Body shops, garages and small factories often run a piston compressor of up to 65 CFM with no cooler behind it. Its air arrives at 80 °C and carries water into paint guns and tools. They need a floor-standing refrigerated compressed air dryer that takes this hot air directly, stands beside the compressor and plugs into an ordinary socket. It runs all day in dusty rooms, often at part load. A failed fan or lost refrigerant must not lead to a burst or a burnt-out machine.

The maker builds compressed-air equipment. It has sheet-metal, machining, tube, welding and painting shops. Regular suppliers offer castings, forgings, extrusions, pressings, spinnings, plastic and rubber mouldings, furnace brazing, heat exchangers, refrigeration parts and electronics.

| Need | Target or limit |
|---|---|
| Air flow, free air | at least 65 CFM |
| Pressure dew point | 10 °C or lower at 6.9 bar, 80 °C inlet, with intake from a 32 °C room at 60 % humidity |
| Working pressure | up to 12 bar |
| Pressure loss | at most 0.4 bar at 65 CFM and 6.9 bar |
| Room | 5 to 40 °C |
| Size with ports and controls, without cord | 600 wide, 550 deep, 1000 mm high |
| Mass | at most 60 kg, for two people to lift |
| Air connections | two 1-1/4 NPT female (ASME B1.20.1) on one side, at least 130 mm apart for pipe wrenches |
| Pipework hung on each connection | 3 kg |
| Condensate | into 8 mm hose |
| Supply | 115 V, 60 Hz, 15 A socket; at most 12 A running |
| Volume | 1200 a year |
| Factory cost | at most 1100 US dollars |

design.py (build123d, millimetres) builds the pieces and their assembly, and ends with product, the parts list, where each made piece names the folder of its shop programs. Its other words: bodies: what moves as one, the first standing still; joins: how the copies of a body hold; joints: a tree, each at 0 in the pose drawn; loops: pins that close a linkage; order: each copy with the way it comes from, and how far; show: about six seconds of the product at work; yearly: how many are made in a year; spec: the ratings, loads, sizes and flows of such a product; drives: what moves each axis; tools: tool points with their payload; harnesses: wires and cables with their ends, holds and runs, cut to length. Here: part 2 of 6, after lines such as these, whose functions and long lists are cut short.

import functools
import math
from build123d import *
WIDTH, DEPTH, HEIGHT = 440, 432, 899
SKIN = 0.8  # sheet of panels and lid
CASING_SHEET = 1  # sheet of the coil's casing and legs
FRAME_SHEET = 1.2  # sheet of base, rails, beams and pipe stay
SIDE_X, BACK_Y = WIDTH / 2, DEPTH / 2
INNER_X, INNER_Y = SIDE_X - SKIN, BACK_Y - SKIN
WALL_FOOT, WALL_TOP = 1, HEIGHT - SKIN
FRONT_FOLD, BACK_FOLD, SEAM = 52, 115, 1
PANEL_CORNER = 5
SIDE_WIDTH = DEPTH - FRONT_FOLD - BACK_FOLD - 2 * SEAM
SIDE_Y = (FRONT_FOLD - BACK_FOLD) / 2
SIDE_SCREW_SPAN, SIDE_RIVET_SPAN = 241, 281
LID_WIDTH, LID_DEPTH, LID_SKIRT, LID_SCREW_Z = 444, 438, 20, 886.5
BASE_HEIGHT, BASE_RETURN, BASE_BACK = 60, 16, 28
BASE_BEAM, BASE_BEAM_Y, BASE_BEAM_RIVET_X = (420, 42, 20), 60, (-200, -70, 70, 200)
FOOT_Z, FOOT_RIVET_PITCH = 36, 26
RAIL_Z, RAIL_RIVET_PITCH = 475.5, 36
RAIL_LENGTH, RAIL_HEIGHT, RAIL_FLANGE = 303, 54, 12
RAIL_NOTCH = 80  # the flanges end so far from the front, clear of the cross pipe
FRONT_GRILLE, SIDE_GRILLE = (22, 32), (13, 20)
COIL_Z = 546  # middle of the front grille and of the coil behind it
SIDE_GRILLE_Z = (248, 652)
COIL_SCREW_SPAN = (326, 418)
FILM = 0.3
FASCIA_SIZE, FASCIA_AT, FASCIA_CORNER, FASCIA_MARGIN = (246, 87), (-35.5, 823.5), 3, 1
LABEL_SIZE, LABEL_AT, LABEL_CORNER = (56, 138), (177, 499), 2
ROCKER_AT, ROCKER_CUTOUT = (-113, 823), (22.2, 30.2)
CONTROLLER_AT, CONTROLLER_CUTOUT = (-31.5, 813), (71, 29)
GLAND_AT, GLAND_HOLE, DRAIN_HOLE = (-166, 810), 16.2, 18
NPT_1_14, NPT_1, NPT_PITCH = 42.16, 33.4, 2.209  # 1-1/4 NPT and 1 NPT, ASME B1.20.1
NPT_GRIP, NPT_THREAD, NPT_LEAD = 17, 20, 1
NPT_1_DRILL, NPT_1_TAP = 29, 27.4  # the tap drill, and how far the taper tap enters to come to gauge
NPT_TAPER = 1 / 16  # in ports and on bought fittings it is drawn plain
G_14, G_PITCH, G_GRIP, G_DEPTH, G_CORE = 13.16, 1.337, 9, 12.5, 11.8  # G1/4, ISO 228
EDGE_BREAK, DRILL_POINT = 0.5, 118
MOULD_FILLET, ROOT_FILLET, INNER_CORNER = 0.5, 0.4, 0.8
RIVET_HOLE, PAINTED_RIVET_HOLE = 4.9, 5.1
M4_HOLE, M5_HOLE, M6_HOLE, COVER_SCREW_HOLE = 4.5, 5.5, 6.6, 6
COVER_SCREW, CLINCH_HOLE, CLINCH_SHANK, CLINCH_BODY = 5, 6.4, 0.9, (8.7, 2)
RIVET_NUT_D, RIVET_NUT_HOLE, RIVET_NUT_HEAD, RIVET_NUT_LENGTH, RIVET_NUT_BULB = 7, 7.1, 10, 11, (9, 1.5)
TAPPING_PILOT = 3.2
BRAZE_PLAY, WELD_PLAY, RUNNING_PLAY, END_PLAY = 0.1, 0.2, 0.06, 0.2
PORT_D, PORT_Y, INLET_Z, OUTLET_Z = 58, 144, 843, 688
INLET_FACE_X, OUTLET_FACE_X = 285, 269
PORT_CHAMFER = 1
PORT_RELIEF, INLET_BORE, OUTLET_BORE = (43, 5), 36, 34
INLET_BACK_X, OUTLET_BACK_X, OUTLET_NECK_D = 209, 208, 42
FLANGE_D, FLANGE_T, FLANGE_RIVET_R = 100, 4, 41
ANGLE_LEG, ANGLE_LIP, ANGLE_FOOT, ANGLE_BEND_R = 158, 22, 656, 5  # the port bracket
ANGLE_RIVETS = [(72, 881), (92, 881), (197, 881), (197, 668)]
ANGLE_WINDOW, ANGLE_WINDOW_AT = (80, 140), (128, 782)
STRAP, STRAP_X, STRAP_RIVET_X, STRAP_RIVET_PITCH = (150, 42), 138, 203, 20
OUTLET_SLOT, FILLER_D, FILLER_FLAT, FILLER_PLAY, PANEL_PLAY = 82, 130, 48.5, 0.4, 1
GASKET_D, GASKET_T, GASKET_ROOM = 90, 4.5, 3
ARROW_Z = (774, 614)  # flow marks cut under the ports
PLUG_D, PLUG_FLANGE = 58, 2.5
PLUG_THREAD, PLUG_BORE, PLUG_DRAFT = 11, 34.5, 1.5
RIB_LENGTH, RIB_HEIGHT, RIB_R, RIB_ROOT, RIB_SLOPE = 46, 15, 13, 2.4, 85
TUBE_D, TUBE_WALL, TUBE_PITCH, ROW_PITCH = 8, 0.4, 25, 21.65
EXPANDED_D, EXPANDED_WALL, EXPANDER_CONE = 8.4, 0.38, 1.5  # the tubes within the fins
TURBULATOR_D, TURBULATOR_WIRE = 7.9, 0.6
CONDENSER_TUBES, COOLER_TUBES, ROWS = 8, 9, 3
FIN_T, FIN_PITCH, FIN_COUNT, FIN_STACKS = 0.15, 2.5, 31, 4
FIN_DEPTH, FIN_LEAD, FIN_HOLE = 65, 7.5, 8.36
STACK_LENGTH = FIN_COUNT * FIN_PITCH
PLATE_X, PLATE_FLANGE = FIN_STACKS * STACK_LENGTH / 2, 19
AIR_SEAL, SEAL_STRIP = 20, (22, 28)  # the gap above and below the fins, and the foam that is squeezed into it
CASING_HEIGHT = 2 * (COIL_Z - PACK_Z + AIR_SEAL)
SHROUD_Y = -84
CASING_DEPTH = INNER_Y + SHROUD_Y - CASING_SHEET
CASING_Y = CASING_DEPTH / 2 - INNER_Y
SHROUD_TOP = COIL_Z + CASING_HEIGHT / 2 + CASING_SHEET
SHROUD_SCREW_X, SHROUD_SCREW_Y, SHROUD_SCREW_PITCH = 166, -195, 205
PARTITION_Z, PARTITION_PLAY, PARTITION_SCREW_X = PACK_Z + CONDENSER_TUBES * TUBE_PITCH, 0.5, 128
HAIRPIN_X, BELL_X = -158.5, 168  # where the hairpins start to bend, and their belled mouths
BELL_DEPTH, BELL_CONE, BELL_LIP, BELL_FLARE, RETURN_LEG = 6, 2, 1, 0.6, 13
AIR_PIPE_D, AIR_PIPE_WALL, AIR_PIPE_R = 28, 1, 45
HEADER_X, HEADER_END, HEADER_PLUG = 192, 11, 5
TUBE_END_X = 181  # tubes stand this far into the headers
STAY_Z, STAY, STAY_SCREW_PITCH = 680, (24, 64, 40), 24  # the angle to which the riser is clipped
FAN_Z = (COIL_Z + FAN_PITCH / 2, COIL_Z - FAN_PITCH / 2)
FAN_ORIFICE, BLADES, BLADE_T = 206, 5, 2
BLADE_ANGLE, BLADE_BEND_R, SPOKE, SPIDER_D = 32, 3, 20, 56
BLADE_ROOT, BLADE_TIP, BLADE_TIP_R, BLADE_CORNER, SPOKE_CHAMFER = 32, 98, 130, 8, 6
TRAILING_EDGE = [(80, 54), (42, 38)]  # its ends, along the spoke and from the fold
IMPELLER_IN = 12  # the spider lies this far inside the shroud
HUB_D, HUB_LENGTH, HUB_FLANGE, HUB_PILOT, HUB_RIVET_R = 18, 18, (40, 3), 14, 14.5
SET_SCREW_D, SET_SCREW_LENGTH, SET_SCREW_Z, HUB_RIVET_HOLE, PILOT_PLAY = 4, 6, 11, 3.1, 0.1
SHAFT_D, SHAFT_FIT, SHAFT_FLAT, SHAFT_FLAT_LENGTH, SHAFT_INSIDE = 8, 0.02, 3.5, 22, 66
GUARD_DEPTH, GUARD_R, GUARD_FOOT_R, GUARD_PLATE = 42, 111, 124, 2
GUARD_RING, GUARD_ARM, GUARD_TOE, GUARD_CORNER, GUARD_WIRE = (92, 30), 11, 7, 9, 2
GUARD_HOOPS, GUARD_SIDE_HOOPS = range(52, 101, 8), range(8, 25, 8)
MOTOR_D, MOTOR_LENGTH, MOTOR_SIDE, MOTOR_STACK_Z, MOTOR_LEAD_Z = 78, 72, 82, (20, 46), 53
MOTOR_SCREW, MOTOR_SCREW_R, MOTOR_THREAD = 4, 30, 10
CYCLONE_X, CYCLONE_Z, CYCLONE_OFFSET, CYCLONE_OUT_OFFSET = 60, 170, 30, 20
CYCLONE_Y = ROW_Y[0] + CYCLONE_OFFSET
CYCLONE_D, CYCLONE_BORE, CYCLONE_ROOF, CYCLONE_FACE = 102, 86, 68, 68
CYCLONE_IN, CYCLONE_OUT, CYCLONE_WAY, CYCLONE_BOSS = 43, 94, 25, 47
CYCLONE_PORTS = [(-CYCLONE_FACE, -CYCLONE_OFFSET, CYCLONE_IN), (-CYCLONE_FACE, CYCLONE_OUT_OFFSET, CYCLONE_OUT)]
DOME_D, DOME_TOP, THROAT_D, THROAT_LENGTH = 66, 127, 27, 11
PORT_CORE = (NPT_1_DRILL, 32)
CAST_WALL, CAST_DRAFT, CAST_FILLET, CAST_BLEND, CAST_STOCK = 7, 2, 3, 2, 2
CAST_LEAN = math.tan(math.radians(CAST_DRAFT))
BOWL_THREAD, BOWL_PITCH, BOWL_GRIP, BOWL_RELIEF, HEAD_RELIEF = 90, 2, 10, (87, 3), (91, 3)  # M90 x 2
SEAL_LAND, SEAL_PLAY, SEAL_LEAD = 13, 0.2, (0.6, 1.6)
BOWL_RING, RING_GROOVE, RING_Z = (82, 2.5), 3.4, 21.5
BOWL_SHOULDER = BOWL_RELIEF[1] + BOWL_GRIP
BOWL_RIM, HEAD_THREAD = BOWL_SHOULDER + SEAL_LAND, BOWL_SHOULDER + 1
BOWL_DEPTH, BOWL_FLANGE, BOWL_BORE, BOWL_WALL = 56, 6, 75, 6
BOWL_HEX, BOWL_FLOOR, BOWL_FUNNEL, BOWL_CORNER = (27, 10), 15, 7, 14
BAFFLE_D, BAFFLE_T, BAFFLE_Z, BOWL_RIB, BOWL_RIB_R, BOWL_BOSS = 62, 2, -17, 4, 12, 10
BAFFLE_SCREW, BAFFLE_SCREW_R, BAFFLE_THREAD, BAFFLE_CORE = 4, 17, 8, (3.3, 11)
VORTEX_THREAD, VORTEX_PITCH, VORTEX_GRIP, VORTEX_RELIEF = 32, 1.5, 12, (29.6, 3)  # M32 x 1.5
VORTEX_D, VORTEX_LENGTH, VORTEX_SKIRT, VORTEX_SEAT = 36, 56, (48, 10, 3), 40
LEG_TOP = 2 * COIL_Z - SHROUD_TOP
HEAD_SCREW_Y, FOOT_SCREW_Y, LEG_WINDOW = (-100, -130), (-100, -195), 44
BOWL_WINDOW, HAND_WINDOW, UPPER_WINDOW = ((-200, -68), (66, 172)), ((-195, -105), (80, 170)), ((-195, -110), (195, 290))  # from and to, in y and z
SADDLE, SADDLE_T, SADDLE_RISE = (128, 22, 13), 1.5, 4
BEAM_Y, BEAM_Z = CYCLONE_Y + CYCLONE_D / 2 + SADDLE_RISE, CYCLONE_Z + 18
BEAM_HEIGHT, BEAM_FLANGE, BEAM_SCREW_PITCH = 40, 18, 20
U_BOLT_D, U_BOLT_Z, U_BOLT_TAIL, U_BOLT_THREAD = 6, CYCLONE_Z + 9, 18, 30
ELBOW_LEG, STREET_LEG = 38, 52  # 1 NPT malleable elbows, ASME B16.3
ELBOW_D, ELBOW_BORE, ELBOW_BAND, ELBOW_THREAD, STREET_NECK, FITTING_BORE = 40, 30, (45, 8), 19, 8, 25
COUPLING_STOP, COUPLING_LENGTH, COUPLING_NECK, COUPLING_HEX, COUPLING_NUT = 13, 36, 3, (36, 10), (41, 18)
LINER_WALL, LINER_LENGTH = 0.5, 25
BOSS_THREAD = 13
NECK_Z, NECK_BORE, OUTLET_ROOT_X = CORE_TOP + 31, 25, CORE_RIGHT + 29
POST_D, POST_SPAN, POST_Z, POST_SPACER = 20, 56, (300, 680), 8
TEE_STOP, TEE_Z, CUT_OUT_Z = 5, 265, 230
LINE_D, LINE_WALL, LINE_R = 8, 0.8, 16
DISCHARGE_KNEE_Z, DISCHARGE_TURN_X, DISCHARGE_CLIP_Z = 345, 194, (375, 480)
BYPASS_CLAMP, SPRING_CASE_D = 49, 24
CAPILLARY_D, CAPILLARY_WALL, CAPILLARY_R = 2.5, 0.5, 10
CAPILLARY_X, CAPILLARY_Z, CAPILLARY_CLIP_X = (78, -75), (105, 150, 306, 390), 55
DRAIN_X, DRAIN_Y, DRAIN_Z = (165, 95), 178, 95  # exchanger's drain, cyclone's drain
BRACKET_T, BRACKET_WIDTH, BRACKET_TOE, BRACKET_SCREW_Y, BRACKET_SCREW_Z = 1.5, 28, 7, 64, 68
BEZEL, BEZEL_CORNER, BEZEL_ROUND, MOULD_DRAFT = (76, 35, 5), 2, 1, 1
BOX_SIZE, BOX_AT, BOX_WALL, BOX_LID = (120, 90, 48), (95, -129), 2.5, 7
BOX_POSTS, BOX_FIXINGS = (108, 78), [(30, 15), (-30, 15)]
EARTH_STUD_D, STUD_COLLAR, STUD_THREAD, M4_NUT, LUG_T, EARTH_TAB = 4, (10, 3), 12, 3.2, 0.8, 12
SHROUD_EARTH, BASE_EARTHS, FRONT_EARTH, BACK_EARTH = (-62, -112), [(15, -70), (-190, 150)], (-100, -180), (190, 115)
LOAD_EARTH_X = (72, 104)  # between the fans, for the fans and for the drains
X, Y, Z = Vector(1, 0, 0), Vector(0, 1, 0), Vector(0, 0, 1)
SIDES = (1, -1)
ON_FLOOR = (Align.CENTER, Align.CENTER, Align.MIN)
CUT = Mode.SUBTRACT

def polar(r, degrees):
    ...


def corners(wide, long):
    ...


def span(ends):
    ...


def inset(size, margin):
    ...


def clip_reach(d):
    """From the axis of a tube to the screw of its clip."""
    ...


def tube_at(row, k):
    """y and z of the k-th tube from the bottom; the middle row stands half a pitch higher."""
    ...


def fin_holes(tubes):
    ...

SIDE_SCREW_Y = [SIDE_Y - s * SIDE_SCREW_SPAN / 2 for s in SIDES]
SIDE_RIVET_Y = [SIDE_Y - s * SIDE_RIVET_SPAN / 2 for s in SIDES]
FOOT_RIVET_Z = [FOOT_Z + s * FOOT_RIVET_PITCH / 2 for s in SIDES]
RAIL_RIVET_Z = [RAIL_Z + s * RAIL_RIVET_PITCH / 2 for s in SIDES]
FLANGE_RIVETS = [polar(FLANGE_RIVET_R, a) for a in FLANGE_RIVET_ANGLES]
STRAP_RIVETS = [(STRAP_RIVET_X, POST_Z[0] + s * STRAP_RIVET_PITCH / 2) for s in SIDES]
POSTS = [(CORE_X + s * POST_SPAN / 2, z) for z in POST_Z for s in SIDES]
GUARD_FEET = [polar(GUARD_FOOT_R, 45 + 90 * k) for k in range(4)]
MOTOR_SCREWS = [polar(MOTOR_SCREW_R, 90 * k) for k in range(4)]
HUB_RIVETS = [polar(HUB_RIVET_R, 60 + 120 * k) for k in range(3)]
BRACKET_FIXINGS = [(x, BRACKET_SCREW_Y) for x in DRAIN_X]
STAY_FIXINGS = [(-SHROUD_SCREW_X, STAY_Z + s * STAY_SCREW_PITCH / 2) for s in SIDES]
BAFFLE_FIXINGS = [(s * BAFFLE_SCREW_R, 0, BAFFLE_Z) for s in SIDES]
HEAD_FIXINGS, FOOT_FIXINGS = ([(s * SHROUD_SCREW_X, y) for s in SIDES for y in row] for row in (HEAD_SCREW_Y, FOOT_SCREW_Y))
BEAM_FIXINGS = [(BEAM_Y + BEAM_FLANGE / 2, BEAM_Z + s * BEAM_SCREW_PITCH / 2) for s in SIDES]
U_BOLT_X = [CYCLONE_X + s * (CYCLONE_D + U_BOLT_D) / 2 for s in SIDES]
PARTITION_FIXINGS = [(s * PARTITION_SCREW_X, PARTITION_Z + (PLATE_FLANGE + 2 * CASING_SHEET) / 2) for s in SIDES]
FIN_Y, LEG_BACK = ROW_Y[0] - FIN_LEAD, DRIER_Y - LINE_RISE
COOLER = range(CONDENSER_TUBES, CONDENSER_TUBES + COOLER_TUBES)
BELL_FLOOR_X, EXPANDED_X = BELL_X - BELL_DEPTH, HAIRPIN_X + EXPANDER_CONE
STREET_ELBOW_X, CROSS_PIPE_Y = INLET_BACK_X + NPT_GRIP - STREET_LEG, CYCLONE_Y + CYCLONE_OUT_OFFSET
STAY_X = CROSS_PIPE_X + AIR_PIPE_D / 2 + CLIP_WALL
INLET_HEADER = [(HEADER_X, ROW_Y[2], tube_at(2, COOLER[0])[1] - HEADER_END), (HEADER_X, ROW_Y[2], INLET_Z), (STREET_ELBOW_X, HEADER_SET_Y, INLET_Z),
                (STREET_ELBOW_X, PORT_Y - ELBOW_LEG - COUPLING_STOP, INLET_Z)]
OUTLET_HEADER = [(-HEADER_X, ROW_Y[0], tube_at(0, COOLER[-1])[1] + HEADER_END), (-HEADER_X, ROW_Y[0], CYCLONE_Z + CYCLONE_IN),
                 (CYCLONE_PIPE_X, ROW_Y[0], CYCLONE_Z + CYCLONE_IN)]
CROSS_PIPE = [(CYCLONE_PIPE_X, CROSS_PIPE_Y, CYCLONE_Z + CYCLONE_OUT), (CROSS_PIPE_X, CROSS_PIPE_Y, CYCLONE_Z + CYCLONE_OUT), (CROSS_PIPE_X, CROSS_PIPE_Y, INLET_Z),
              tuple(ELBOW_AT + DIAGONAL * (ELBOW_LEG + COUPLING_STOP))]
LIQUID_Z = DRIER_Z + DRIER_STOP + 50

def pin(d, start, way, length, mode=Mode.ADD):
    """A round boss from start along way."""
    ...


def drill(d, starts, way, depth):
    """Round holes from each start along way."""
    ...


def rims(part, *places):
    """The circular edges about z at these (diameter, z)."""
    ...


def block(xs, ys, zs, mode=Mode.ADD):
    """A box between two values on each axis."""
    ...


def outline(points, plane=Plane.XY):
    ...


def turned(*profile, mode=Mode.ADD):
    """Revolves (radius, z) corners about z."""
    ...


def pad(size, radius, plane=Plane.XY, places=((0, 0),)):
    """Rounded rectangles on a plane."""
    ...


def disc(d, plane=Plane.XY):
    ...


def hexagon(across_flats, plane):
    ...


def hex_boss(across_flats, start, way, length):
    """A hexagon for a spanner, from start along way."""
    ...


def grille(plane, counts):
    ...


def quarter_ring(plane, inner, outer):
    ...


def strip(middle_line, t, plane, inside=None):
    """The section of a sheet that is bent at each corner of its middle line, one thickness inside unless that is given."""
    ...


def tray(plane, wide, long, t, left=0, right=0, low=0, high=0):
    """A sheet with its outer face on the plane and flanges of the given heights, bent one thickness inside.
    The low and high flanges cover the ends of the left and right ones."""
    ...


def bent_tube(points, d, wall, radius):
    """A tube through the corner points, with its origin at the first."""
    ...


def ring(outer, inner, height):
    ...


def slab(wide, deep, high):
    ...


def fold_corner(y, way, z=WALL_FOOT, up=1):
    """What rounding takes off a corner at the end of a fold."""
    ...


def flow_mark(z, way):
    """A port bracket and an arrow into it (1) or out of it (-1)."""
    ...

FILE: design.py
def make_back_panel():
    port_y = PORT_Y - BACK_Y
    with BuildPart() as part:
        add(tray(Plane((0, 0, (WALL_FOOT + WALL_TOP) / 2), x_dir=X, z_dir=-Y), WIDTH, WALL_TOP - WALL_FOOT, SKIN, BACK_FOLD, BACK_FOLD, 0, BACK_FOLD))
        extrude(fold_corner(-BACK_FOLD, -1), SIDE_X, both=True, mode=CUT)
        drill(PAINTED_RIVET_HOLE, [(-SIDE_X, SIDE_RIVET_Y[1] - BACK_Y, z) for z in FOOT_RIVET_Z + RAIL_RIVET_Z], X, WIDTH)
        drill(PORT_D + PANEL_PLAY, [(INNER_X, port_y, INLET_Z)], X, SKIN)
        drill(PAINTED_RIVET_HOLE, [(INNER_X, port_y + y, INLET_Z + z) for y, z in FLANGE_RIVETS], X, SKIN)
        # the outlet's slot is open to the front, so that the exchanger slides in
        drill(OUTLET_SLOT, [(INNER_X, port_y, OUTLET_Z)], X, SKIN)
        block((INNER_X, SIDE_X), (-BACK_FOLD, port_y), (OUTLET_Z - OUTLET_SLOT / 2, OUTLET_Z + OUTLET_SLOT / 2), CUT)
        for s in SIDES:
            extrude(Pos(X=INNER_X) * fold_corner(-BACK_FOLD, -1, OUTLET_Z + s * OUTLET_SLOT / 2, s), SKIN, dir=X, mode=CUT)
        for z, way in zip(ARROW_Z, SIDES):
            extrude(flow_mark(z, way), SKIN, dir=X, mode=CUT)
        # bracket and strap, exchanger screws, condensate outlets, drain brackets and cord gland
        drill(PAINTED_RIVET_HOLE, [(x, 0, z) for x, z in ANGLE_RIVETS + STRAP_RIVETS], -Y, SKIN)
        drill(M6_HOLE, [(x, 0, z) for x, z in POSTS], -Y, SKIN)
        drill(DRAIN_HOLE, [(x, 0, DRAIN_Z) for x in DRAIN_X], -Y, SKIN)
        drill(M4_HOLE, [(x, 0, BRACKET_SCREW_Z) for x in DRAIN_X], -Y, SKIN)
        drill(GLAND_HOLE, [(GLAND_AT[0], 0, GLAND_AT[1])], -Y, SKIN)
    return part.part


def make_side_panel():
    with BuildPart() as part:
        extrude(pad((SIDE_WIDTH, WALL_TOP - SKIN - WALL_FOOT), PANEL_CORNER, Plane.YZ, [(0, (WALL_FOOT + WALL_TOP - SKIN) / 2)]), SKIN)
        drill(COVER_SCREW_HOLE, [(0, y - SIDE_Y, z) for y in SIDE_SCREW_Y for z in (FOOT_Z, RAIL_Z)], X, SKIN)
        drill(RIVET_NUT_HOLE, [(0, y - SIDE_Y, LID_SCREW_Z) for y in SIDE_SCREW_Y], X, SKIN)
        for z in SIDE_GRILLE_Z:
            extrude(grille(Plane((-SKIN, 0, z), x_dir=Y, z_dir=X), SIDE_GRILLE), 3 * SKIN, mode=CUT)
    return part.part


def make_lid():
    with BuildPart() as part:
        add(tray(Plane((0, 0, 0), x_dir=X, z_dir=-Z), LID_WIDTH, LID_DEPTH, SKIN, *[LID_SKIRT] * 4))
        drill(COVER_SCREW_HOLE, [(-LID_WIDTH / 2, y, LID_SCREW_Z - HEIGHT) for y in SIDE_SCREW_Y], X, LID_WIDTH)
    return part.part


def make_side_rail():
    with BuildPart() as part:
        add(tray(Plane.XY, RAIL_LENGTH, RAIL_HEIGHT, FRAME_SHEET, low=RAIL_FLANGE, high=RAIL_FLANGE))
        for s in SIDES:
            block((-RAIL_LENGTH / 2, RAIL_NOTCH - RAIL_LENGTH / 2), (s * (RAIL_HEIGHT / 2 - 2 * FRAME_SHEET), s * RAIL_HEIGHT), (0, RAIL_FLANGE), CUT)
        drill(RIVET_HOLE, [(x, y, 0) for x, y in corners(SIDE_RIVET_SPAN, RAIL_RIVET_PITCH)], Z, FRAME_SHEET)
        drill(CLINCH_HOLE, [(s * SIDE_SCREW_SPAN / 2, 0, 0) for s in SIDES], Z, FRAME_SHEET)
    return part.part


def make_base_beam():
    """A channel under the deck, which takes the compressor's weight to the base's sides."""
    long, wide, high = BASE_BEAM
    with BuildPart() as part:
        add(tray(Plane.XY, long, wide, FRAME_SHEET, low=high, high=high))
        drill(RIVET_HOLE, [(x, 0, 0) for x in BASE_BEAM_RIVET_X], Z, FRAME_SHEET)
        # room for the tips of the drain brackets' screws, at both ends so that it fits either way round
        drill(M6_HOLE, [(s * x, s * (BASE_BEAM_Y - y), 0) for x, y in BRACKET_FIXINGS for s in SIDES], Z, FRAME_SHEET)
    return part.part


def make_port_filler():
    """Its flat lies beside the port bracket's lip."""
    with BuildPart() as part:
        add(ring(FILLER_D, PORT_D + FILLER_PLAY, SKIN))
        block((FILLER_FLAT, FILLER_D), (-FILLER_D, FILLER_D), (0, SKIN), CUT)
    return part.part


def make_port_gasket():
    """It presses the filler against the panel, and keeps damp air out of the insulation."""
    return ring(GASKET_D, PORT_D, GASKET_T)


def make_fascia():
    with BuildPart() as part:
        with BuildSketch():
            RectangleRounded(*FASCIA_SIZE, FASCIA_CORNER)
            for (x, z), size in ((ROCKER_AT, ROCKER_CUTOUT), (CONTROLLER_AT, CONTROLLER_CUTOUT)):
                with Locations((x - FASCIA_AT[0], z - FASCIA_AT[1])):
                    RectangleRounded(*inset(size, -FASCIA_MARGIN), FASCIA_MARGIN, mode=CUT)
        extrude(amount=FILM)
    return part.part


def make_rating_label():
    with BuildPart() as part:
        extrude(pad(LABEL_SIZE, LABEL_CORNER), FILM)
    return part.part


# ---------------------------------------------------------------- air ports and pipes
def port_mouth(part):
    """1-1/4 NPT female, with its lead-in and relief."""
    drill(NPT_1_14, [(0, 0, 0)], -Z, NPT_THREAD)
    drill(PORT_RELIEF[0], [-Z * NPT_THREAD], -Z, PORT_RELIEF[1])
    chamfer(rims(part, (PORT_D, 0)), PORT_CHAMFER)
    chamfer(rims(part, (NPT_1_14, 0)), NPT_LEAD)


INLET_LENGTH = INLET_FACE_X - INLET_BACK_X


def make_inlet_port():
    """The street elbow screws into the 1 NPT thread at its back, which stands far enough through the bracket for a fillet weld."""
    with BuildPart() as part:
        pin(PORT_D, (0, 0, 0), -Z, INLET_LENGTH)
        drill(NPT_1, [(0, 0, 0)], -Z, INLET_LENGTH)
        drill(INLET_BORE, [(0, 0, 0)], -Z, INLET_LENGTH - NPT_THREAD)
        port_mouth(part)
        chamfer(rims(part, (NPT_1, -INLET_LENGTH)), NPT_LEAD)
        chamfer(rims(part, (PORT_D, -INLET_LENGTH)), EDGE_BREAK)
    return part.part


def make_outlet_port():
    """Its neck is welded into the outlet tank."""
    shoulder, length = OUTLET_FACE_X - OUTLET_BACK_X, OUTLET_FACE_X - OUTLET_ROOT_X
    with BuildPart() as part:
        pin(PORT_D, (0, 0, 0), -Z, shoulder)
        pin(OUTLET_NECK_D, (0, 0, 0), -Z, length)
        drill(OUTLET_BORE, [(0, 0, 0)], -Z, length)
        port_mouth(part)
        chamfer(rims(part, (PORT_D, -shoulder), (OUTLET_NECK_D, -length), (OUTLET_BORE, -length)), EDGE_BREAK)
    return part.part


def make_port_bracket():
    """An angle, with its origin in the cabinet's corner, level with the inlet. The inlet port is welded into one leg, and the exchanger's
    upper posts are screwed to the other, so that a push on either port goes into the panel's folds."""
    t, r, foot, port_y, bend = FLANGE_T, FLANGE_D / 2, ANGLE_FOOT - INLET_Z, PORT_Y - INNER_Y, ANGLE_BEND_R + FLANGE_T
    with BuildPart() as part:
        extrude(quarter_ring(Plane((-bend, -bend, foot)), ANGLE_BEND_R, bend), r - foot)
        block((-ANGLE_LEG, -bend), (-t, 0), (foot, r))
        fillet(part.edges().filter_by(Axis.Y).group_by(Axis.X)[0], PANEL_CORNER)
        with BuildSketch(Plane.YZ) as side:
            with BuildLine():
                Polyline((port_y, -r), (-ANGLE_LIP, -r), (-ANGLE_LIP, foot), (-bend, foot), (-bend, r), (port_y, r))
                CenterArc((port_y, 0), r, 90, 180)
            make_face()
            fillet(side.vertices().group_by(Axis.X)[1], PANEL_CORNER)
        extrude(amount=t, dir=-X)
        extrude(pad(ANGLE_WINDOW, 3 * PANEL_CORNER, Plane.XZ, [Vector(ANGLE_WINDOW_AT) - (INNER_X, INLET_Z)]), t, mode=CUT)
        drill(PORT_D + WELD_PLAY, [Y * port_y], -X, t)
        drill(RIVET_HOLE, [(0, port_y + y, z) for y, z in FLANGE_RIVETS], -X, t)
        for d, places in ((RIVET_HOLE, ANGLE_RIVETS), (M6_HOLE, POSTS[2:])):
            drill(d, [(x - INNER_X, 0, z - INLET_Z) for x, z in places], -Y, t)
    return part.part


def make_exchanger_strap():
    """It leads the load of the lower posts to the cabinet's corner."""
    with BuildPart() as part:
        extrude(pad(STRAP, PANEL_CORNER), FLANGE_T)
        for d, places in ((RIVET_HOLE, STRAP_RIVETS), (M6_HOLE, POSTS[:2])):
            drill(d, [(x - STRAP_X, z - POST_Z[0], 0) for x, z in places], Z, FLANGE_T)
    return part.part


def make_shipping_plug():
    """A skirt with a taper thread, which wedges in the last half turn before the flange seats, and a rounded rib to turn it by."""
    upright, tip = (Align.CENTER, Align.MIN), NPT_1_14 - (PLUG_THREAD - NPT_LEAD) * NPT_TAPER
    with BuildPart() as part:
        with BuildSketch(Plane((0, 0, PLUG_FLANGE), x_dir=X, z_dir=-Y)) as rib:
            Trapezoid(RIB_LENGTH, RIB_HEIGHT, RIB_SLOPE, align=upright)
            fillet(rib.vertices().group_by(Axis.Y)[-1], RIB_R)
        extrude(amount=RIB_ROOT, both=True)
        with BuildSketch(Plane((0, 0, PLUG_FLANGE), x_dir=Y, z_dir=X)):
            Trapezoid(RIB_ROOT, 2 * RIB_HEIGHT, 90 - MOULD_DRAFT, align=upright)
        extrude(amount=RIB_LENGTH, both=True, mode=Mode.INTERSECT)
        fillet(part.edges() - part.edges().group_by(Axis.Z)[0], MOULD_FILLET)
        pin(PLUG_D, (0, 0, 0), Z, PLUG_FLANGE)
        fillet(part.faces().filter_by(Plane.XY).sort_by(Axis.Z)[1].edges(), MOULD_FILLET)
        turned((0, 0), (NPT_1_14 / 2, 0), (NPT_1_14 / 2, -NPT_LEAD), (tip / 2, -PLUG_THREAD), (0, -PLUG_THREAD))
        extrude(disc(PLUG_BORE, Plane.XY.offset(-PLUG_THREAD)), PLUG_THREAD, taper=PLUG_DRAFT, mode=CUT)
        fillet([edge for edge in part.edges().filter_by_position(Axis.Z, -0.01, 0.01) if edge.radius < PLUG_D / 2 - 1], ROOT_FILLET)
        chamfer(rims(part, (tip, -PLUG_THREAD)), NPT_LEAD)
    return part.part


def header(points, row, way):
    with BuildPart() as part:
        add(bent_tube(points, AIR_PIPE_D, AIR_PIPE_WALL, AIR_PIPE_R))
        drill(TUBE_D + BRAZE_PLAY, [(0, 0, tube_at(row, k)[1] - points[0][2]) for k in COOLER], way, AIR_PIPE_D)
    return part.part


def make_inlet_header():
    return header(INLET_HEADER, 2, -X)


def make_outlet_header():
    return header(OUTLET_HEADER, 0, X)


def make_cross_pipe():
    return bent_tube(CROSS_PIPE, AIR_PIPE_D, AIR_PIPE_WALL, AIR_PIPE_R)


def make_pipe_stay():
    """An angle on the back of the coil's casing. Its origin lies in the plane of its outer face, on the shroud."""
    t, (foot, arm, high) = FRAME_SHEET, STAY
    with BuildPart() as part:
        extrude(strip([(foot, t / 2), (t / 2, t / 2), (t / 2, t - arm)], t, Plane.XY), high / 2, both=True)
        drill(M4_HOLE, [(x - STAY_X, 0, z - STAY_Z) for x, z in STAY_FIXINGS], Y, t)
        drill(TAPPING_PILOT, [Y * (CROSS_PIPE_Y + clip_reach(AIR_PIPE_D) - SHROUD_Y)], X, t)
    return part.part


def make_pipe_liner():
    """It backs the pipe's wall under the cutting ring of a coupling."""
    bore = AIR_PIPE_D - 2 * AIR_PIPE_WALL
    return ring(bore, bore - 2 * LINER_WALL, LINER_LENGTH)


def make_header_plug():
    with BuildPart() as part:
        pin(AIR_PIPE_D - 2 * AIR_PIPE_WALL - BRAZE_PLAY, (0, 0, 0), Z, HEADER_PLUG)
        chamfer(part.edges().filter_by(GeomType.CIRCLE).sort_by(Axis.Z)[-1], EDGE_BREAK)
    return part.part


def elbow_body(female_ways):
    """The bend of a 1 NPT elbow between +x and +z, with a banded socket on each of the given ways."""
    bend, (band_d, band) = ELBOW_LEG - NPT_GRIP, ELBOW_BAND
    with BuildPart() as part:
        with BuildSketch(Plane.XY.offset(bend)):
            Circle(ELBOW_D / 2)
            Circle(ELBOW_BORE / 2, mode=CUT)
        revolve(axis=Axis((bend, 0, bend), -Y), revolution_arc=90)
        for way in female_ways:
            pin(ELBOW_D, way * bend, way, NPT_GRIP)
            pin(band_d, way * ELBOW_LEG, -way, band)
            drill(NPT_1, [way * ELBOW_LEG], -way, ELBOW_THREAD)
    return part.part


def make_elbow():
    return elbow_body([X, Z])


def make_street_elbow():
    bend = ELBOW_LEG - NPT_GRIP
    neck = bend + STREET_NECK
    with BuildPart() as part:
        add(elbow_body([X]))
        turned((ELBOW_BORE / 2, bend), (ELBOW_D / 2, bend), (NPT_1 / 2, neck), (NPT_1 / 2, STREET_LEG), (FITTING_BORE / 2, STREET_LEG), (FITTING_BORE / 2, neck))
    return part.part


def make_pipe_coupling():
    """1 NPT male to 28 mm compression, with its nut and cutting ring."""
    (nut_flats, nut_length), top = COUPLING_NUT, COUPLING_LENGTH
    with BuildPart() as part:
        pin(NPT_1, -Z * NPT_GRIP, Z, NPT_GRIP + top)
        hex_boss(COUPLING_HEX[0], Z * COUPLING_NECK, Z, COUPLING_HEX[1])
        hex_boss(nut_flats, Z * top, -Z, nut_length)
        turned((nut_flats / 2 - EDGE_BREAK, top), (nut_flats, top), (nut_flats, top - 0.3 * nut_flats), mode=CUT)
        drill(FITTING_BORE, [-Z * NPT_GRIP], Z, NPT_GRIP + top)
        drill(AIR_PIPE_D, [Z * COUPLING_STOP], Z, top)
    return part.part


# ---------------------------------------------------------------- coil
def fin_stack(tubes):
    """Plate fins along z, spaced by their collars."""
    with BuildPart() as part:
        with Locations(*[Z * k * FIN_PITCH for k in range(FIN_COUNT)]):
            Box(FIN_DEPTH, tubes * TUBE_PITCH, FIN_T, align=Align.MIN)
        with Locations(*fin_holes(tubes)):
            Cylinder(FIN_HOLE / 2 + FIN_T, STACK_LENGTH, align=ON_FLOOR)
        drill(FIN_HOLE, [(x, y, -1) for x, y in fin_holes(tubes)], Z, STACK_LENGTH + 2)
    return part.part


def make_condenser_fins():
    return fin_stack(CONDENSER_TUBES)


def make_aftercooler_fins():
    return fin_stack(COOLER_TUBES)


def expanded_leg():
    """A tube from where it enters the left end plate: expanded into the fins, and belled at z = 0 to take the next tube."""
    r, grown, wide, wall = TUBE_D / 2, EXPANDED_D / 2, (TUBE_D + BRAZE_PLAY) / 2, EXPANDED_WALL
    start, cone, root = HAIRPIN_X - BELL_X, EXPANDED_X - BELL_X, -BELL_DEPTH - BELL_CONE
    with BuildPart() as part:
        turned((r - TUBE_WALL, start), (r, start), (grown, cone), (grown, root), (wide + wall, -BELL_DEPTH), (wide + wall, -BELL_LIP), (wide + wall + BELL_FLARE, 0),
               (wide + BELL_FLARE, 0), (wide, -BELL_LIP), (wide, -BELL_DEPTH), (grown - wall, root), (grown - wall, cone))
    return part.part


def hairpin_bend(leg, end):
    """A U that opens along +z, with legs from z = end - leg to end."""
    with BuildPart() as part:
        with BuildSketch(Plane((TUBE_PITCH / 2, 0, end - leg))):
            Circle(TUBE_D / 2)
            Circle(TUBE_D / 2 - TUBE_WALL, mode=CUT)
        revolve(axis=Axis((0, 0, end - leg), Y), revolution_arc=180)
        if leg:
            extrude(part.faces().filter_by(Plane.XY), leg, dir=Z)
    return part.part


def make_hairpin():
    with BuildPart() as part:
        add(hairpin_bend(0, HAIRPIN_X - BELL_X))
        leg = expanded_leg()
        with GridLocations(TUBE_PITCH, 0, 2, 1):
            add(leg)
    return part.part


def make_straight_tube():
    with BuildPart() as part:
        add(Pos(Z=-BELL_X - TUBE_END_X) * ring(TUBE_D, TUBE_D - 2 * TUBE_WALL, HAIRPIN_X + TUBE_END_X))
        add(expanded_leg())
    return part.part


def make_turbulator():
    """An open wire coil that stirs the air in a tube."""
    return ring(TURBULATOR_D, TURBULATOR_D - 2 * TURBULATOR_WIRE, 2 * PLATE_X)


def make_return_bend():
    return hairpin_bend(RETURN_LEG, 0)


def make_header_stub():
    return ring(TUBE_D, TUBE_D - 2 * TUBE_WALL, TUBE_END_X - BELL_FLOOR_X)


@functools.cache
def end_plate():
    screw_x = SHROUD_SCREW_X - PLATE_X
    with BuildPart() as part:
        add(tray(Plane.YZ, CASING_DEPTH, CASING_HEIGHT, CASING_SHEET, *[PLATE_FLANGE] * 4))
        drill(EXPANDED_D, [(0, y - CASING_Y, z - COIL_Z) for y, z in (tube_at(row, k) for row in range(ROWS) for k in range(COOLER.stop))], X, CASING_SHEET)
        drill(CLINCH_HOLE, [(COIL_SCREW_SPAN[0] / 2 - PLATE_X, 0, s * COIL_SCREW_SPAN[1] / 2) for s in SIDES], -Y, CASING_DEPTH)
        drill(TAPPING_PILOT, [(screw_x, 0, k * SHROUD_SCREW_PITCH) for k in (-1, 0, 1)], Y, CASING_DEPTH)
        drill(TAPPING_PILOT, [(screw_x, SHROUD_SCREW_Y - CASING_Y, 0)], Z, CASING_HEIGHT)
        drill(CLINCH_HOLE, [(screw_x, y - CASING_Y, 0) for y in HEAD_SCREW_Y], -Z, CASING_HEIGHT)
    return part.part


def make_right_end_plate():
    with BuildPart() as part:
        add(end_plate())
        drill(TAPPING_PILOT, [(SHROUD_SCREW_X - PLATE_X, 0, z - COIL_Z) for z in DISCHARGE_CLIP_Z], Y, CASING_DEPTH)
    return part.part


def make_left_end_plate():
    with BuildPart() as part:
        mirror(end_plate(), Plane.YZ)
        drill(TAPPING_PILOT, [(x + PLATE_X, 0, z - COIL_Z) for x, z in STAY_FIXINGS], Y, CASING_DEPTH)
    return part.part


def make_fan_shroud():
    top = SHROUD_TOP - COIL_Z
    with BuildPart() as part:
        add(tray(Plane.XZ, 2 * (PLATE_X + PLATE_FLANGE), 2 * top, CASING_SHEET, low=CASING_DEPTH, high=CASING_DEPTH))
        drill(FAN_ORIFICE, [(0, 0, z - COIL_Z) for z in FAN_Z], -Y, CASING_SHEET)
        drill(CLINCH_HOLE, [(u, 0, z - COIL_Z + v) for z in FAN_Z for u, v in GUARD_FEET], -Y, CASING_SHEET)
        drill(M4_HOLE, [(s * SHROUD_SCREW_X, 0, k * SHROUD_SCREW_PITCH) for s in SIDES for k in (-1, 0, 1)], -Y, CASING_SHEET)
        drill(M4_HOLE, [(s * SHROUD_SCREW_X, SHROUD_SCREW_Y - SHROUD_Y, top) for s in SIDES], -Z, CASING_SHEET)
        drill(M5_HOLE, [(x, y - SHROUD_Y, -top) for x, y in HEAD_FIXINGS], Z, CASING_SHEET)
        drill(TAPPING_PILOT, [(BOX_AT[0] + x, BOX_AT[1] + y - SHROUD_Y, top) for x, y in BOX_FIXINGS], -Z, CASING_SHEET)
        drill(EARTH_STUD_D, [(SHROUD_EARTH[0], SHROUD_EARTH[1] - SHROUD_Y, top)], -Z, CASING_SHEET)
        drill(EARTH_STUD_D, [(x, 0, 0) for x in LOAD_EARTH_X], -Y, CASING_SHEET)
        drill(M4_HOLE, [(x, 0, z - COIL_Z) for x, z in PARTITION_FIXINGS + STAY_FIXINGS + [(SHROUD_SCREW_X, z) for z in DISCHARGE_CLIP_Z]], -Y, CASING_SHEET)
        drill(TAPPING_PILOT, [(s * CAPILLARY_CLIP_X, 0, CAPILLARY_Z[2] + clip_reach(CAPILLARY_D) - COIL_Z) for s in SIDES], -Y, CASING_SHEET)
    return part.part


def make_plenum_partition():
    """It parts the fans, so that neither draws air through the other's coil or backward through its orifice. Its origin is on the shroud's inner face."""
    deep = SHROUD_Y - CASING_SHEET - FIN_Y - FIN_DEPTH - PARTITION_PLAY
    with BuildPart() as part:
        add(tray(Plane((0, -deep / 2, 0)), 2 * (PLATE_X - PARTITION_PLAY), deep, CASING_SHEET, high=PLATE_FLANGE))
        drill(TAPPING_PILOT, [(x, 0, z - PARTITION_Z) for x, z in PARTITION_FIXINGS], -Y, CASING_SHEET)
    return part.part


def make_air_seal():
    return slab(2 * PLATE_X, *SEAL_STRIP)

# ---------------------------------------------------------------- stand; its origin lies on the base
def stand_leg(depth, *windows):
    """It carries an end plate down to the base."""
    high = LEG_TOP - BASE_HEIGHT
    with BuildPart() as part:
        add(tray(Plane((0, (depth - CASING_DEPTH) / 2, high / 2), x_dir=Y, z_dir=X), depth, high, CASING_SHEET, *[PLATE_FLANGE] * 4))
        for row, way in ((HEAD_SCREW_Y, Z), (FOOT_SCREW_Y, -Z)):
            drill(M5_HOLE, [(SHROUD_SCREW_X - PLATE_X, y - CASING_Y, high / 2) for y in row], way, high)
        drill(M4_HOLE, [(0, y - CASING_Y, z - BASE_HEIGHT) for y, z in BEAM_FIXINGS], X, CASING_SHEET)
        for ys, zs in windows:
            extrude(pad((span(ys), span(zs)), 2 * PANEL_CORNER, Plane.YZ, [(sum(ys) / 2 - CASING_Y, sum(zs) / 2 - BASE_HEIGHT)]), CASING_SHEET, mode=CUT)
    return part.part


def make_right_leg():
    """With the access panel off, a spanner swings in its lower window, and the cyclone's bowl comes out through it. The liquid line is clipped to its rear flange."""
    with BuildPart() as part:
        add(stand_leg(INNER_Y + LEG_BACK, BOWL_WINDOW, UPPER_WINDOW))
        drill(TAPPING_PILOT, [(SHROUD_SCREW_X - PLATE_X, LEG_BACK - CASING_Y, LIQUID_Z - clip_reach(LINE_D) - BASE_HEIGHT)], -Y, CASING_SHEET)
    return part.part


def make_left_leg():
    """Both pipes of the cyclone pass its slot. The hot gas valve is clamped to its rear flange, with the adjuster toward the left panel."""
    low, high = (Vector(CYCLONE_Y + y - CASING_Y, CYCLONE_Z + z - BASE_HEIGHT) for _, y, z in CYCLONE_PORTS)
    with BuildPart() as part:
        mirror(stand_leg(CASING_DEPTH, HAND_WINDOW), Plane.YZ)
        with BuildSketch(Plane.YZ):
            SlotCenterPoint((low + high) / 2, high, LEG_WINDOW)
        extrude(amount=-CASING_SHEET, mode=CUT)
        drill(TAPPING_PILOT, [(PLATE_X - SHROUD_SCREW_X, 0, TEE_Z + s * clip_reach(SPRING_CASE_D) - BASE_HEIGHT) for s in SIDES], Y, CASING_DEPTH)
    return part.part


def make_cyclone_beam():
    """A channel that braces the legs; a U-bolt draws the cyclone's head into a saddle on its web."""
    with BuildPart() as part:
        add(tray(Plane((0, 0, BEAM_Z - BASE_HEIGHT), x_dir=X, z_dir=Y), 2 * PLATE_X, BEAM_HEIGHT, FRAME_SHEET, *[BEAM_FLANGE] * 4))
        drill(M6_HOLE, [(x, 0, U_BOLT_Z - BASE_HEIGHT) for x in U_BOLT_X], Y, FRAME_SHEET)
        drill(TAPPING_PILOT, [(-PLATE_X, y - BEAM_Y, z - BASE_HEIGHT) for y, z in BEAM_FIXINGS], X, 2 * PLATE_X)
    return part.part


def make_u_bolt():
    """Its origin is the centre of its bow; the legs point along +y."""
    r, leg = (CYCLONE_D + U_BOLT_D) / 2, CYCLONE_D / 2 + U_BOLT_TAIL
    with BuildPart() as part:
        with BuildLine():
            Line((-r, leg), (-r, 0))
            CenterArc((0, 0), r, 180, 180)
            Line((r, 0), (r, leg))
        with BuildSketch(Plane((-r, leg, 0), z_dir=Y)):
            Circle(U_BOLT_D / 2)
        sweep()
    return part.part


def make_saddle():
    """A pressed channel, with its back on y = 0."""
    long, high, wide = SADDLE
    side, back = (wide - SADDLE_T) / 2, -SADDLE_T / 2
    with BuildPart() as part:
        extrude(strip([(-high, -side), (back, -side), (back, side), (-high, side)], SADDLE_T, Plane.YZ), long / 2, both=True)
        drill(CYCLONE_D, [(0, CYCLONE_Y - BEAM_Y, -wide)], Z, 2 * wide)
        drill(M6_HOLE, [(x - CYCLONE_X, 0, 0) for x in U_BOLT_X], -Y, SADDLE_T)
    return part.part


# ---------------------------------------------------------------- fans
def make_impeller():
    """Each blade is a flat leading spoke and a wing that is folded toward the motor."""
    root, tip = BLADE_ROOT, BLADE_TIP
    fold = Axis((0, SPOKE / 2, BLADE_T + BLADE_BEND_R), X)
    with BuildPart() as wing:
        with BuildSketch(Plane((0, SPOKE / 2, 0))) as shape:
            with BuildLine():
                Polyline(*TRAILING_EDGE, (root, 0), (tip, 0))
                RadiusArc((tip, 0), TRAILING_EDGE[0], -BLADE_TIP_R)
            make_face()
            fillet(shape.vertices().sort_by(Axis.Y)[-2:], BLADE_CORNER)
        extrude(amount=BLADE_T, dir=Z)
    with BuildPart() as blade:
        extrude(outline([(0, -SPOKE / 2), (tip - SPOKE_CHAMFER, -SPOKE / 2), (tip, SPOKE_CHAMFER - SPOKE / 2), (tip, SPOKE / 2), (0, SPOKE / 2)]), BLADE_T, dir=Z)
        revolve(outline([(root, 0), (tip, 0), (tip, BLADE_T), (root, BLADE_T)], Plane.XZ.offset(-SPOKE / 2)), fold, BLADE_ANGLE)
        add(wing.part.rotate(fold, BLADE_ANGLE))
    with BuildPart() as part:
        Cylinder(SPIDER_D / 2, BLADE_T, align=ON_FLOOR)
        with PolarLocations(0, BLADES):
            add(blade.part)
        drill(HUB_PILOT + PILOT_PLAY, [(0, 0, 0)], Z, BLADE_T)
        drill(HUB_RIVET_HOLE, [(x, y, 0) for x, y in HUB_RIVETS], Z, BLADE_T)
    return part.part


def make_fan_hub():
    """The pilot centres the impeller, which is riveted to the flange; the set screw goes in with threadlocker, and bears on the shaft's flat."""
    flange_d, flange_t = HUB_FLANGE
    with BuildPart() as part:
        pin(HUB_D, (0, 0, 0), Z, HUB_LENGTH)
        pin(flange_d, (0, 0, 0), Z, flange_t)
        pin(HUB_PILOT, (0, 0, 0), -Z, BLADE_T)
        drill(SHAFT_D, [-Z * BLADE_T], Z, BLADE_T + HUB_LENGTH)
        chamfer(rims(part, (HUB_D, HUB_LENGTH), (SHAFT_D, HUB_LENGTH)), EDGE_BREAK)
        drill(HUB_RIVET_HOLE, [(x, y, 0) for x, y in HUB_RIVETS], Z, flange_t)
        drill(SET_SCREW_D, [Z * SET_SCREW_Z], X, HUB_D)
    return part.part


def make_fan_guard():
    """A wire basket on four arms, which carries the motor on its centre plate."""
    foot, back, lap = GUARD_PLATE / 2, GUARD_DEPTH - 1.5 * GUARD_PLATE, GUARD_PLATE / 2 + GUARD_WIRE / 4
    side, root = GUARD_R + lap, GUARD_RING[0] / 2 - GUARD_TOE
    arm = [(GUARD_FOOT_R + GUARD_TOE, foot), (side, foot), (side, back - GUARD_CORNER), (side - GUARD_CORNER, back), (root, back)]
    on_corner = (GUARD_CORNER + GUARD_WIRE) / 2
    hoops = [(GUARD_R, z) for z in GUARD_SIDE_HOOPS] + [(side - on_corner, back - on_corner)] + [(r, back - lap) for r in GUARD_HOOPS]
    with BuildPart() as part:
        add(Pos(Z=GUARD_DEPTH - GUARD_PLATE) * ring(*GUARD_RING, GUARD_PLATE))
        for x, y in GUARD_FEET:
            extrude(strip(arm, GUARD_PLATE, Plane((0, 0, 0), x_dir=(x, y, 0), z_dir=(y, -x, 0))), GUARD_ARM / 2, both=True)
        drill(M5_HOLE, [(x, y, 0) for x, y in GUARD_FEET], Z, GUARD_PLATE)
        drill(M4_HOLE, [(x, y, GUARD_DEPTH) for x, y in MOTOR_SCREWS], -Z, GUARD_PLATE)
        with BuildSketch(Plane.XZ):
            with Locations(*hoops):
                Circle(GUARD_WIRE / 2)
        revolve(axis=Axis.Z)
    return part.part


def make_fan_motor():
    """A square stack of laminations between two end shields."""
    stack_corner, front_bevel, rear_bevel, cap_d, cap = 14, 3, 7, 26, 4
    with BuildPart() as part:
        pin(MOTOR_D, (0, 0, 0), Z, MOTOR_LENGTH - cap)
        chamfer(rims(part, (MOTOR_D, 0)), front_bevel)
        chamfer(rims(part, (MOTOR_D, MOTOR_LENGTH - cap)), rear_bevel)
        pin(cap_d, Z * MOTOR_LENGTH, -Z, cap)
        extrude(pad((MOTOR_SIDE, MOTOR_SIDE), stack_corner, Plane.XY.offset(MOTOR_STACK_Z[0])), span(MOTOR_STACK_Z))
        drill(SHAFT_D + RUNNING_PLAY, [(0, 0, 0)], Z, SHAFT_INSIDE)
        drill(MOTOR_SCREW, [(x, y, 0) for x, y in MOTOR_SCREWS], Z, MOTOR_THREAD)
    return part.part


def make_fan_shaft():
    tip = -GUARD_DEPTH - IMPELLER_IN - BLADE_T
    with BuildPart() as part:
        pin(SHAFT_D - SHAFT_FIT, Z * tip, Z, SHAFT_INSIDE - END_PLAY - tip)
        block((SHAFT_FLAT, SHAFT_D), (-SHAFT_D, SHAFT_D), (tip, tip + SHAFT_FLAT_LENGTH), CUT)
    return part.part


# ---------------------------------------------------------------- cyclone
def cyclone_shell(stock=0):
    """The outside of the head as cast, parted at x = 0, with stock on its rim and on the faces of both ports."""
    r, dome, shoulder, low = CYCLONE_D / 2, DOME_D / 2, CYCLONE_ROOF + CAST_WALL, -stock * (1 + CYCLONE_D / 2 * CAST_LEAN)
    boss, face = CYCLONE_BOSS / 2 + CYCLONE_FACE * CAST_LEAN, -CYCLONE_FACE - stock
    with BuildPart() as part:
        with BuildSketch(Plane.XZ) as half:
            Polygon((0, low), (CAST_FILLET, low), (r, -stock), (r, shoulder), (dome, shoulder + 2), (dome, DOME_TOP - 1.5), (CAST_FILLET, DOME_TOP), (0, DOME_TOP), align=None)
            fillet([corner for corner in half.vertices() if corner.X > CAST_FILLET and corner.Y > 0], CAST_FILLET)
        revolve(axis=Axis.Z)
        for _, y, z in CYCLONE_PORTS:
            with BuildSketch(Plane((0, y, z), x_dir=X, z_dir=Y)):
                with BuildLine():
                    foot = polar(boss, 90 + CAST_DRAFT)
                    flank = Polyline((boss, 0), (face, 0), (face, foot[1] + (face - foot[0]) * CAST_LEAN), foot)
                    RadiusArc(flank @ 1, flank @ 0, boss)
                make_face()
            revolve(axis=Axis((0, y, z), X))
        fillet(part.edges().filter_by(GeomType.BSPLINE), CAST_BLEND)
    return part.part


def cyclone_room(prints=0):
    """What the sand core forms: swirl chamber, throat, the room under the dome and the ways to both ports."""
    r, dome, throat = CYCLONE_BORE / 2, DOME_D / 2 - CAST_WALL, CYCLONE_ROOF + THROAT_LENGTH
    with BuildPart() as part:
        with BuildSketch(Plane.XZ) as half:
            Polygon((0, -prints), (r, -prints), (r, CYCLONE_ROOF - 3), (THROAT_D / 2, CYCLONE_ROOF - 1), (THROAT_D / 2, throat - 1), (dome, throat),
                    (dome, DOME_TOP - CAST_WALL), (0, DOME_TOP - CAST_WALL), align=None)
            fillet([corner for corner in half.vertices() if corner.X > THROAT_D / 2 + 1 and corner.Y > 0], CAST_FILLET)
        revolve(axis=Axis.Z)
        for _, y, z in CYCLONE_PORTS:
            pin(CYCLONE_WAY, (0, y, z), -X, CYCLONE_FACE + prints)
    return part.part


def make_cyclone_head():
    """Air enters along the wall, spins round the vortex tube and leaves through it; both ports are 1 NPT."""
    with BuildPart() as part:
        add(cyclone_shell())
        add(cyclone_room(), mode=CUT)
        # thread and relief for the bowl, and the lead-in for its O-ring
        drill(BOWL_THREAD, [(0, 0, 0)], Z, HEAD_THREAD)
        drill(HEAD_RELIEF[0], [Z * HEAD_THREAD], Z, HEAD_RELIEF[1])
        with Locations(Z * (HEAD_THREAD + HEAD_RELIEF[1])):
            Cone(CYCLONE_BORE / 2 + SEAL_LEAD[0], CYCLONE_BORE / 2, SEAL_LEAD[1], align=ON_FLOOR, mode=CUT)
        chamfer(rims(part, (BOWL_THREAD, 0)), EDGE_BREAK)
        # seat and thread for the vortex tube
        drill(VORTEX_SEAT, [(0, 0, 0)], Z, CYCLONE_ROOF)
        drill(VORTEX_THREAD, [Z * CYCLONE_ROOF], Z, THROAT_LENGTH + 1)
        drill(PORT_CORE[0], CYCLONE_PORTS, X, PORT_CORE[1])
        drill(NPT_1, CYCLONE_PORTS, X, NPT_1_TAP)
        with Locations(*[Plane(port, z_dir=X) for port in CYCLONE_PORTS]):
            Cone(NPT_1 / 2 + NPT_LEAD, NPT_1 / 2, NPT_LEAD, align=ON_FLOOR, mode=CUT)
    return part.part


def bowl_cup(stock=0):
    """The bowl under its flange as cast, with a hexagon for the spanner."""
    r, floor = BOWL_BORE / 2 + BOWL_WALL, BOWL_HEX[1] - BOWL_DEPTH
    corner = (r - (-floor - BOWL_FUNNEL) * CAST_LEAN, floor + BOWL_FUNNEL)
    with BuildPart() as part:
        with BuildSketch(Plane.XZ) as half:
            Polygon((0, 0), (0, floor), (BOWL_HEX[0] / 2 + 2 * CAST_FILLET, floor), corner, (r, -BOWL_FLANGE),
                    (CYCLONE_D / 2 - 1, -BOWL_FLANGE), (CYCLONE_D / 2 - 1, 0), align=None)
            fillet(half.vertices().sort_by_distance(corner)[0], BOWL_CORNER)
            fillet(half.vertices().sort_by_distance((r, -BOWL_FLANGE))[0], CAST_FILLET)
        revolve(axis=Axis.Z)
        extrude(hexagon(BOWL_HEX[0], -Plane.XY.offset(floor)), BOWL_HEX[1] + stock, taper=CAST_DRAFT)
        fillet([edge for edge in part.edges().filter_by(GeomType.LINE) if abs(edge.center().Z - floor) < 0.001 and edge.length > BOWL_HEX[0] / 2], CAST_BLEND)
    return part.part


def bowl_ribs():
    """Four ribs stop the swirl in the sump and carry the baffle; two of them end in a boss for its screws."""
    with BuildPart() as part:
        with BuildSketch(-Plane.XY.offset(BAFFLE_Z)) as ribs:
            with PolarLocations(BOWL_RIB_R + BOWL_BORE / 4, 4):
                SlotOverall(BOWL_BORE / 2 - BOWL_RIB / 2, BOWL_RIB)
            with PolarLocations(BAFFLE_SCREW_R, 2):
                Circle(BOWL_BOSS / 2)
            fillet([corner for corner in ribs.vertices() if BAFFLE_SCREW_R < abs(corner.X) < BAFFLE_SCREW_R + BOWL_BOSS], CAST_BLEND + CAST_FILLET)
        extrude(amount=BAFFLE_Z + BOWL_DEPTH - BOWL_FLOOR + 1, taper=-CAST_DRAFT)
    return part.part


def bowl_room(stock=0):
    """Its floor falls to the drain."""
    floor = BOWL_FLOOR - BOWL_DEPTH
    corner = (BOWL_BORE / 2 - (BOWL_RIM - floor - BOWL_FUNNEL) * CAST_LEAN, floor + BOWL_FUNNEL)
    with BuildPart() as part:
        with BuildSketch(Plane.XZ.rotated((0, 0, 45))) as half:
            Polygon((0, BOWL_RIM + stock), (0, floor), (G_14 / 2 + 1, floor), corner, (BOWL_BORE / 2 + stock * CAST_LEAN, BOWL_RIM + stock), align=None)
            fillet(half.vertices().sort_by_distance(corner)[0], BOWL_CORNER - BOWL_WALL)
        revolve(axis=Axis.Z)
        add(bowl_ribs(), mode=CUT)
        fillet(part.edges(Select.NEW), CAST_BLEND)
    return part.part


def make_cyclone_bowl():
    """Its O-ring lies inboard of the thread, which so stays dry, and vents the cyclone while the thread still holds."""
    with BuildPart() as part:
        add(bowl_cup())
        pin(CYCLONE_D, (0, 0, 0), -Z, BOWL_FLANGE)
        pin(CYCLONE_BORE - SEAL_PLAY, (0, 0, 0), Z, BOWL_RIM)
        pin(BOWL_RELIEF[0], (0, 0, 0), Z, BOWL_RELIEF[1])
        pin(BOWL_THREAD, Z * BOWL_RELIEF[1], Z, BOWL_GRIP)
        add(Pos(Z=RING_Z - RING_GROOVE / 2) * ring(CYCLONE_BORE, BOWL_RING[0], RING_GROOVE), mode=CUT)
        chamfer(rims(part, (BOWL_THREAD, BOWL_SHOULDER)), 0.75 * BOWL_PITCH)
        chamfer(rims(part, (CYCLONE_D, 0), (CYCLONE_BORE - SEAL_PLAY, BOWL_RIM)), EDGE_BREAK)
        add(bowl_room(), mode=CUT)
        drill(G_CORE, [(0, 0, 0)], -Z, BOWL_DEPTH)
        drill(G_14, [-Z * BOWL_DEPTH], Z, BOSS_THREAD)
        chamfer(rims(part, (G_14, -BOWL_DEPTH)), EDGE_BREAK)
        drill(BAFFLE_CORE[0], BAFFLE_FIXINGS, -Z, BAFFLE_CORE[1])
        drill(BAFFLE_SCREW, BAFFLE_FIXINGS, -Z, BAFFLE_THREAD)
    return part.part


def make_cyclone_baffle():
    """The vortex ends on it; water runs down the wall past its rim into a quiet sump, which holds more than gathers between two pulses of the drain."""
    with BuildPart() as part:
        pin(BAFFLE_D, (0, 0, 0), Z, BAFFLE_T)
        drill(M4_HOLE, [(x, y, 0) for x, y, _ in BAFFLE_FIXINGS], Z, BAFFLE_T)
    return part.part
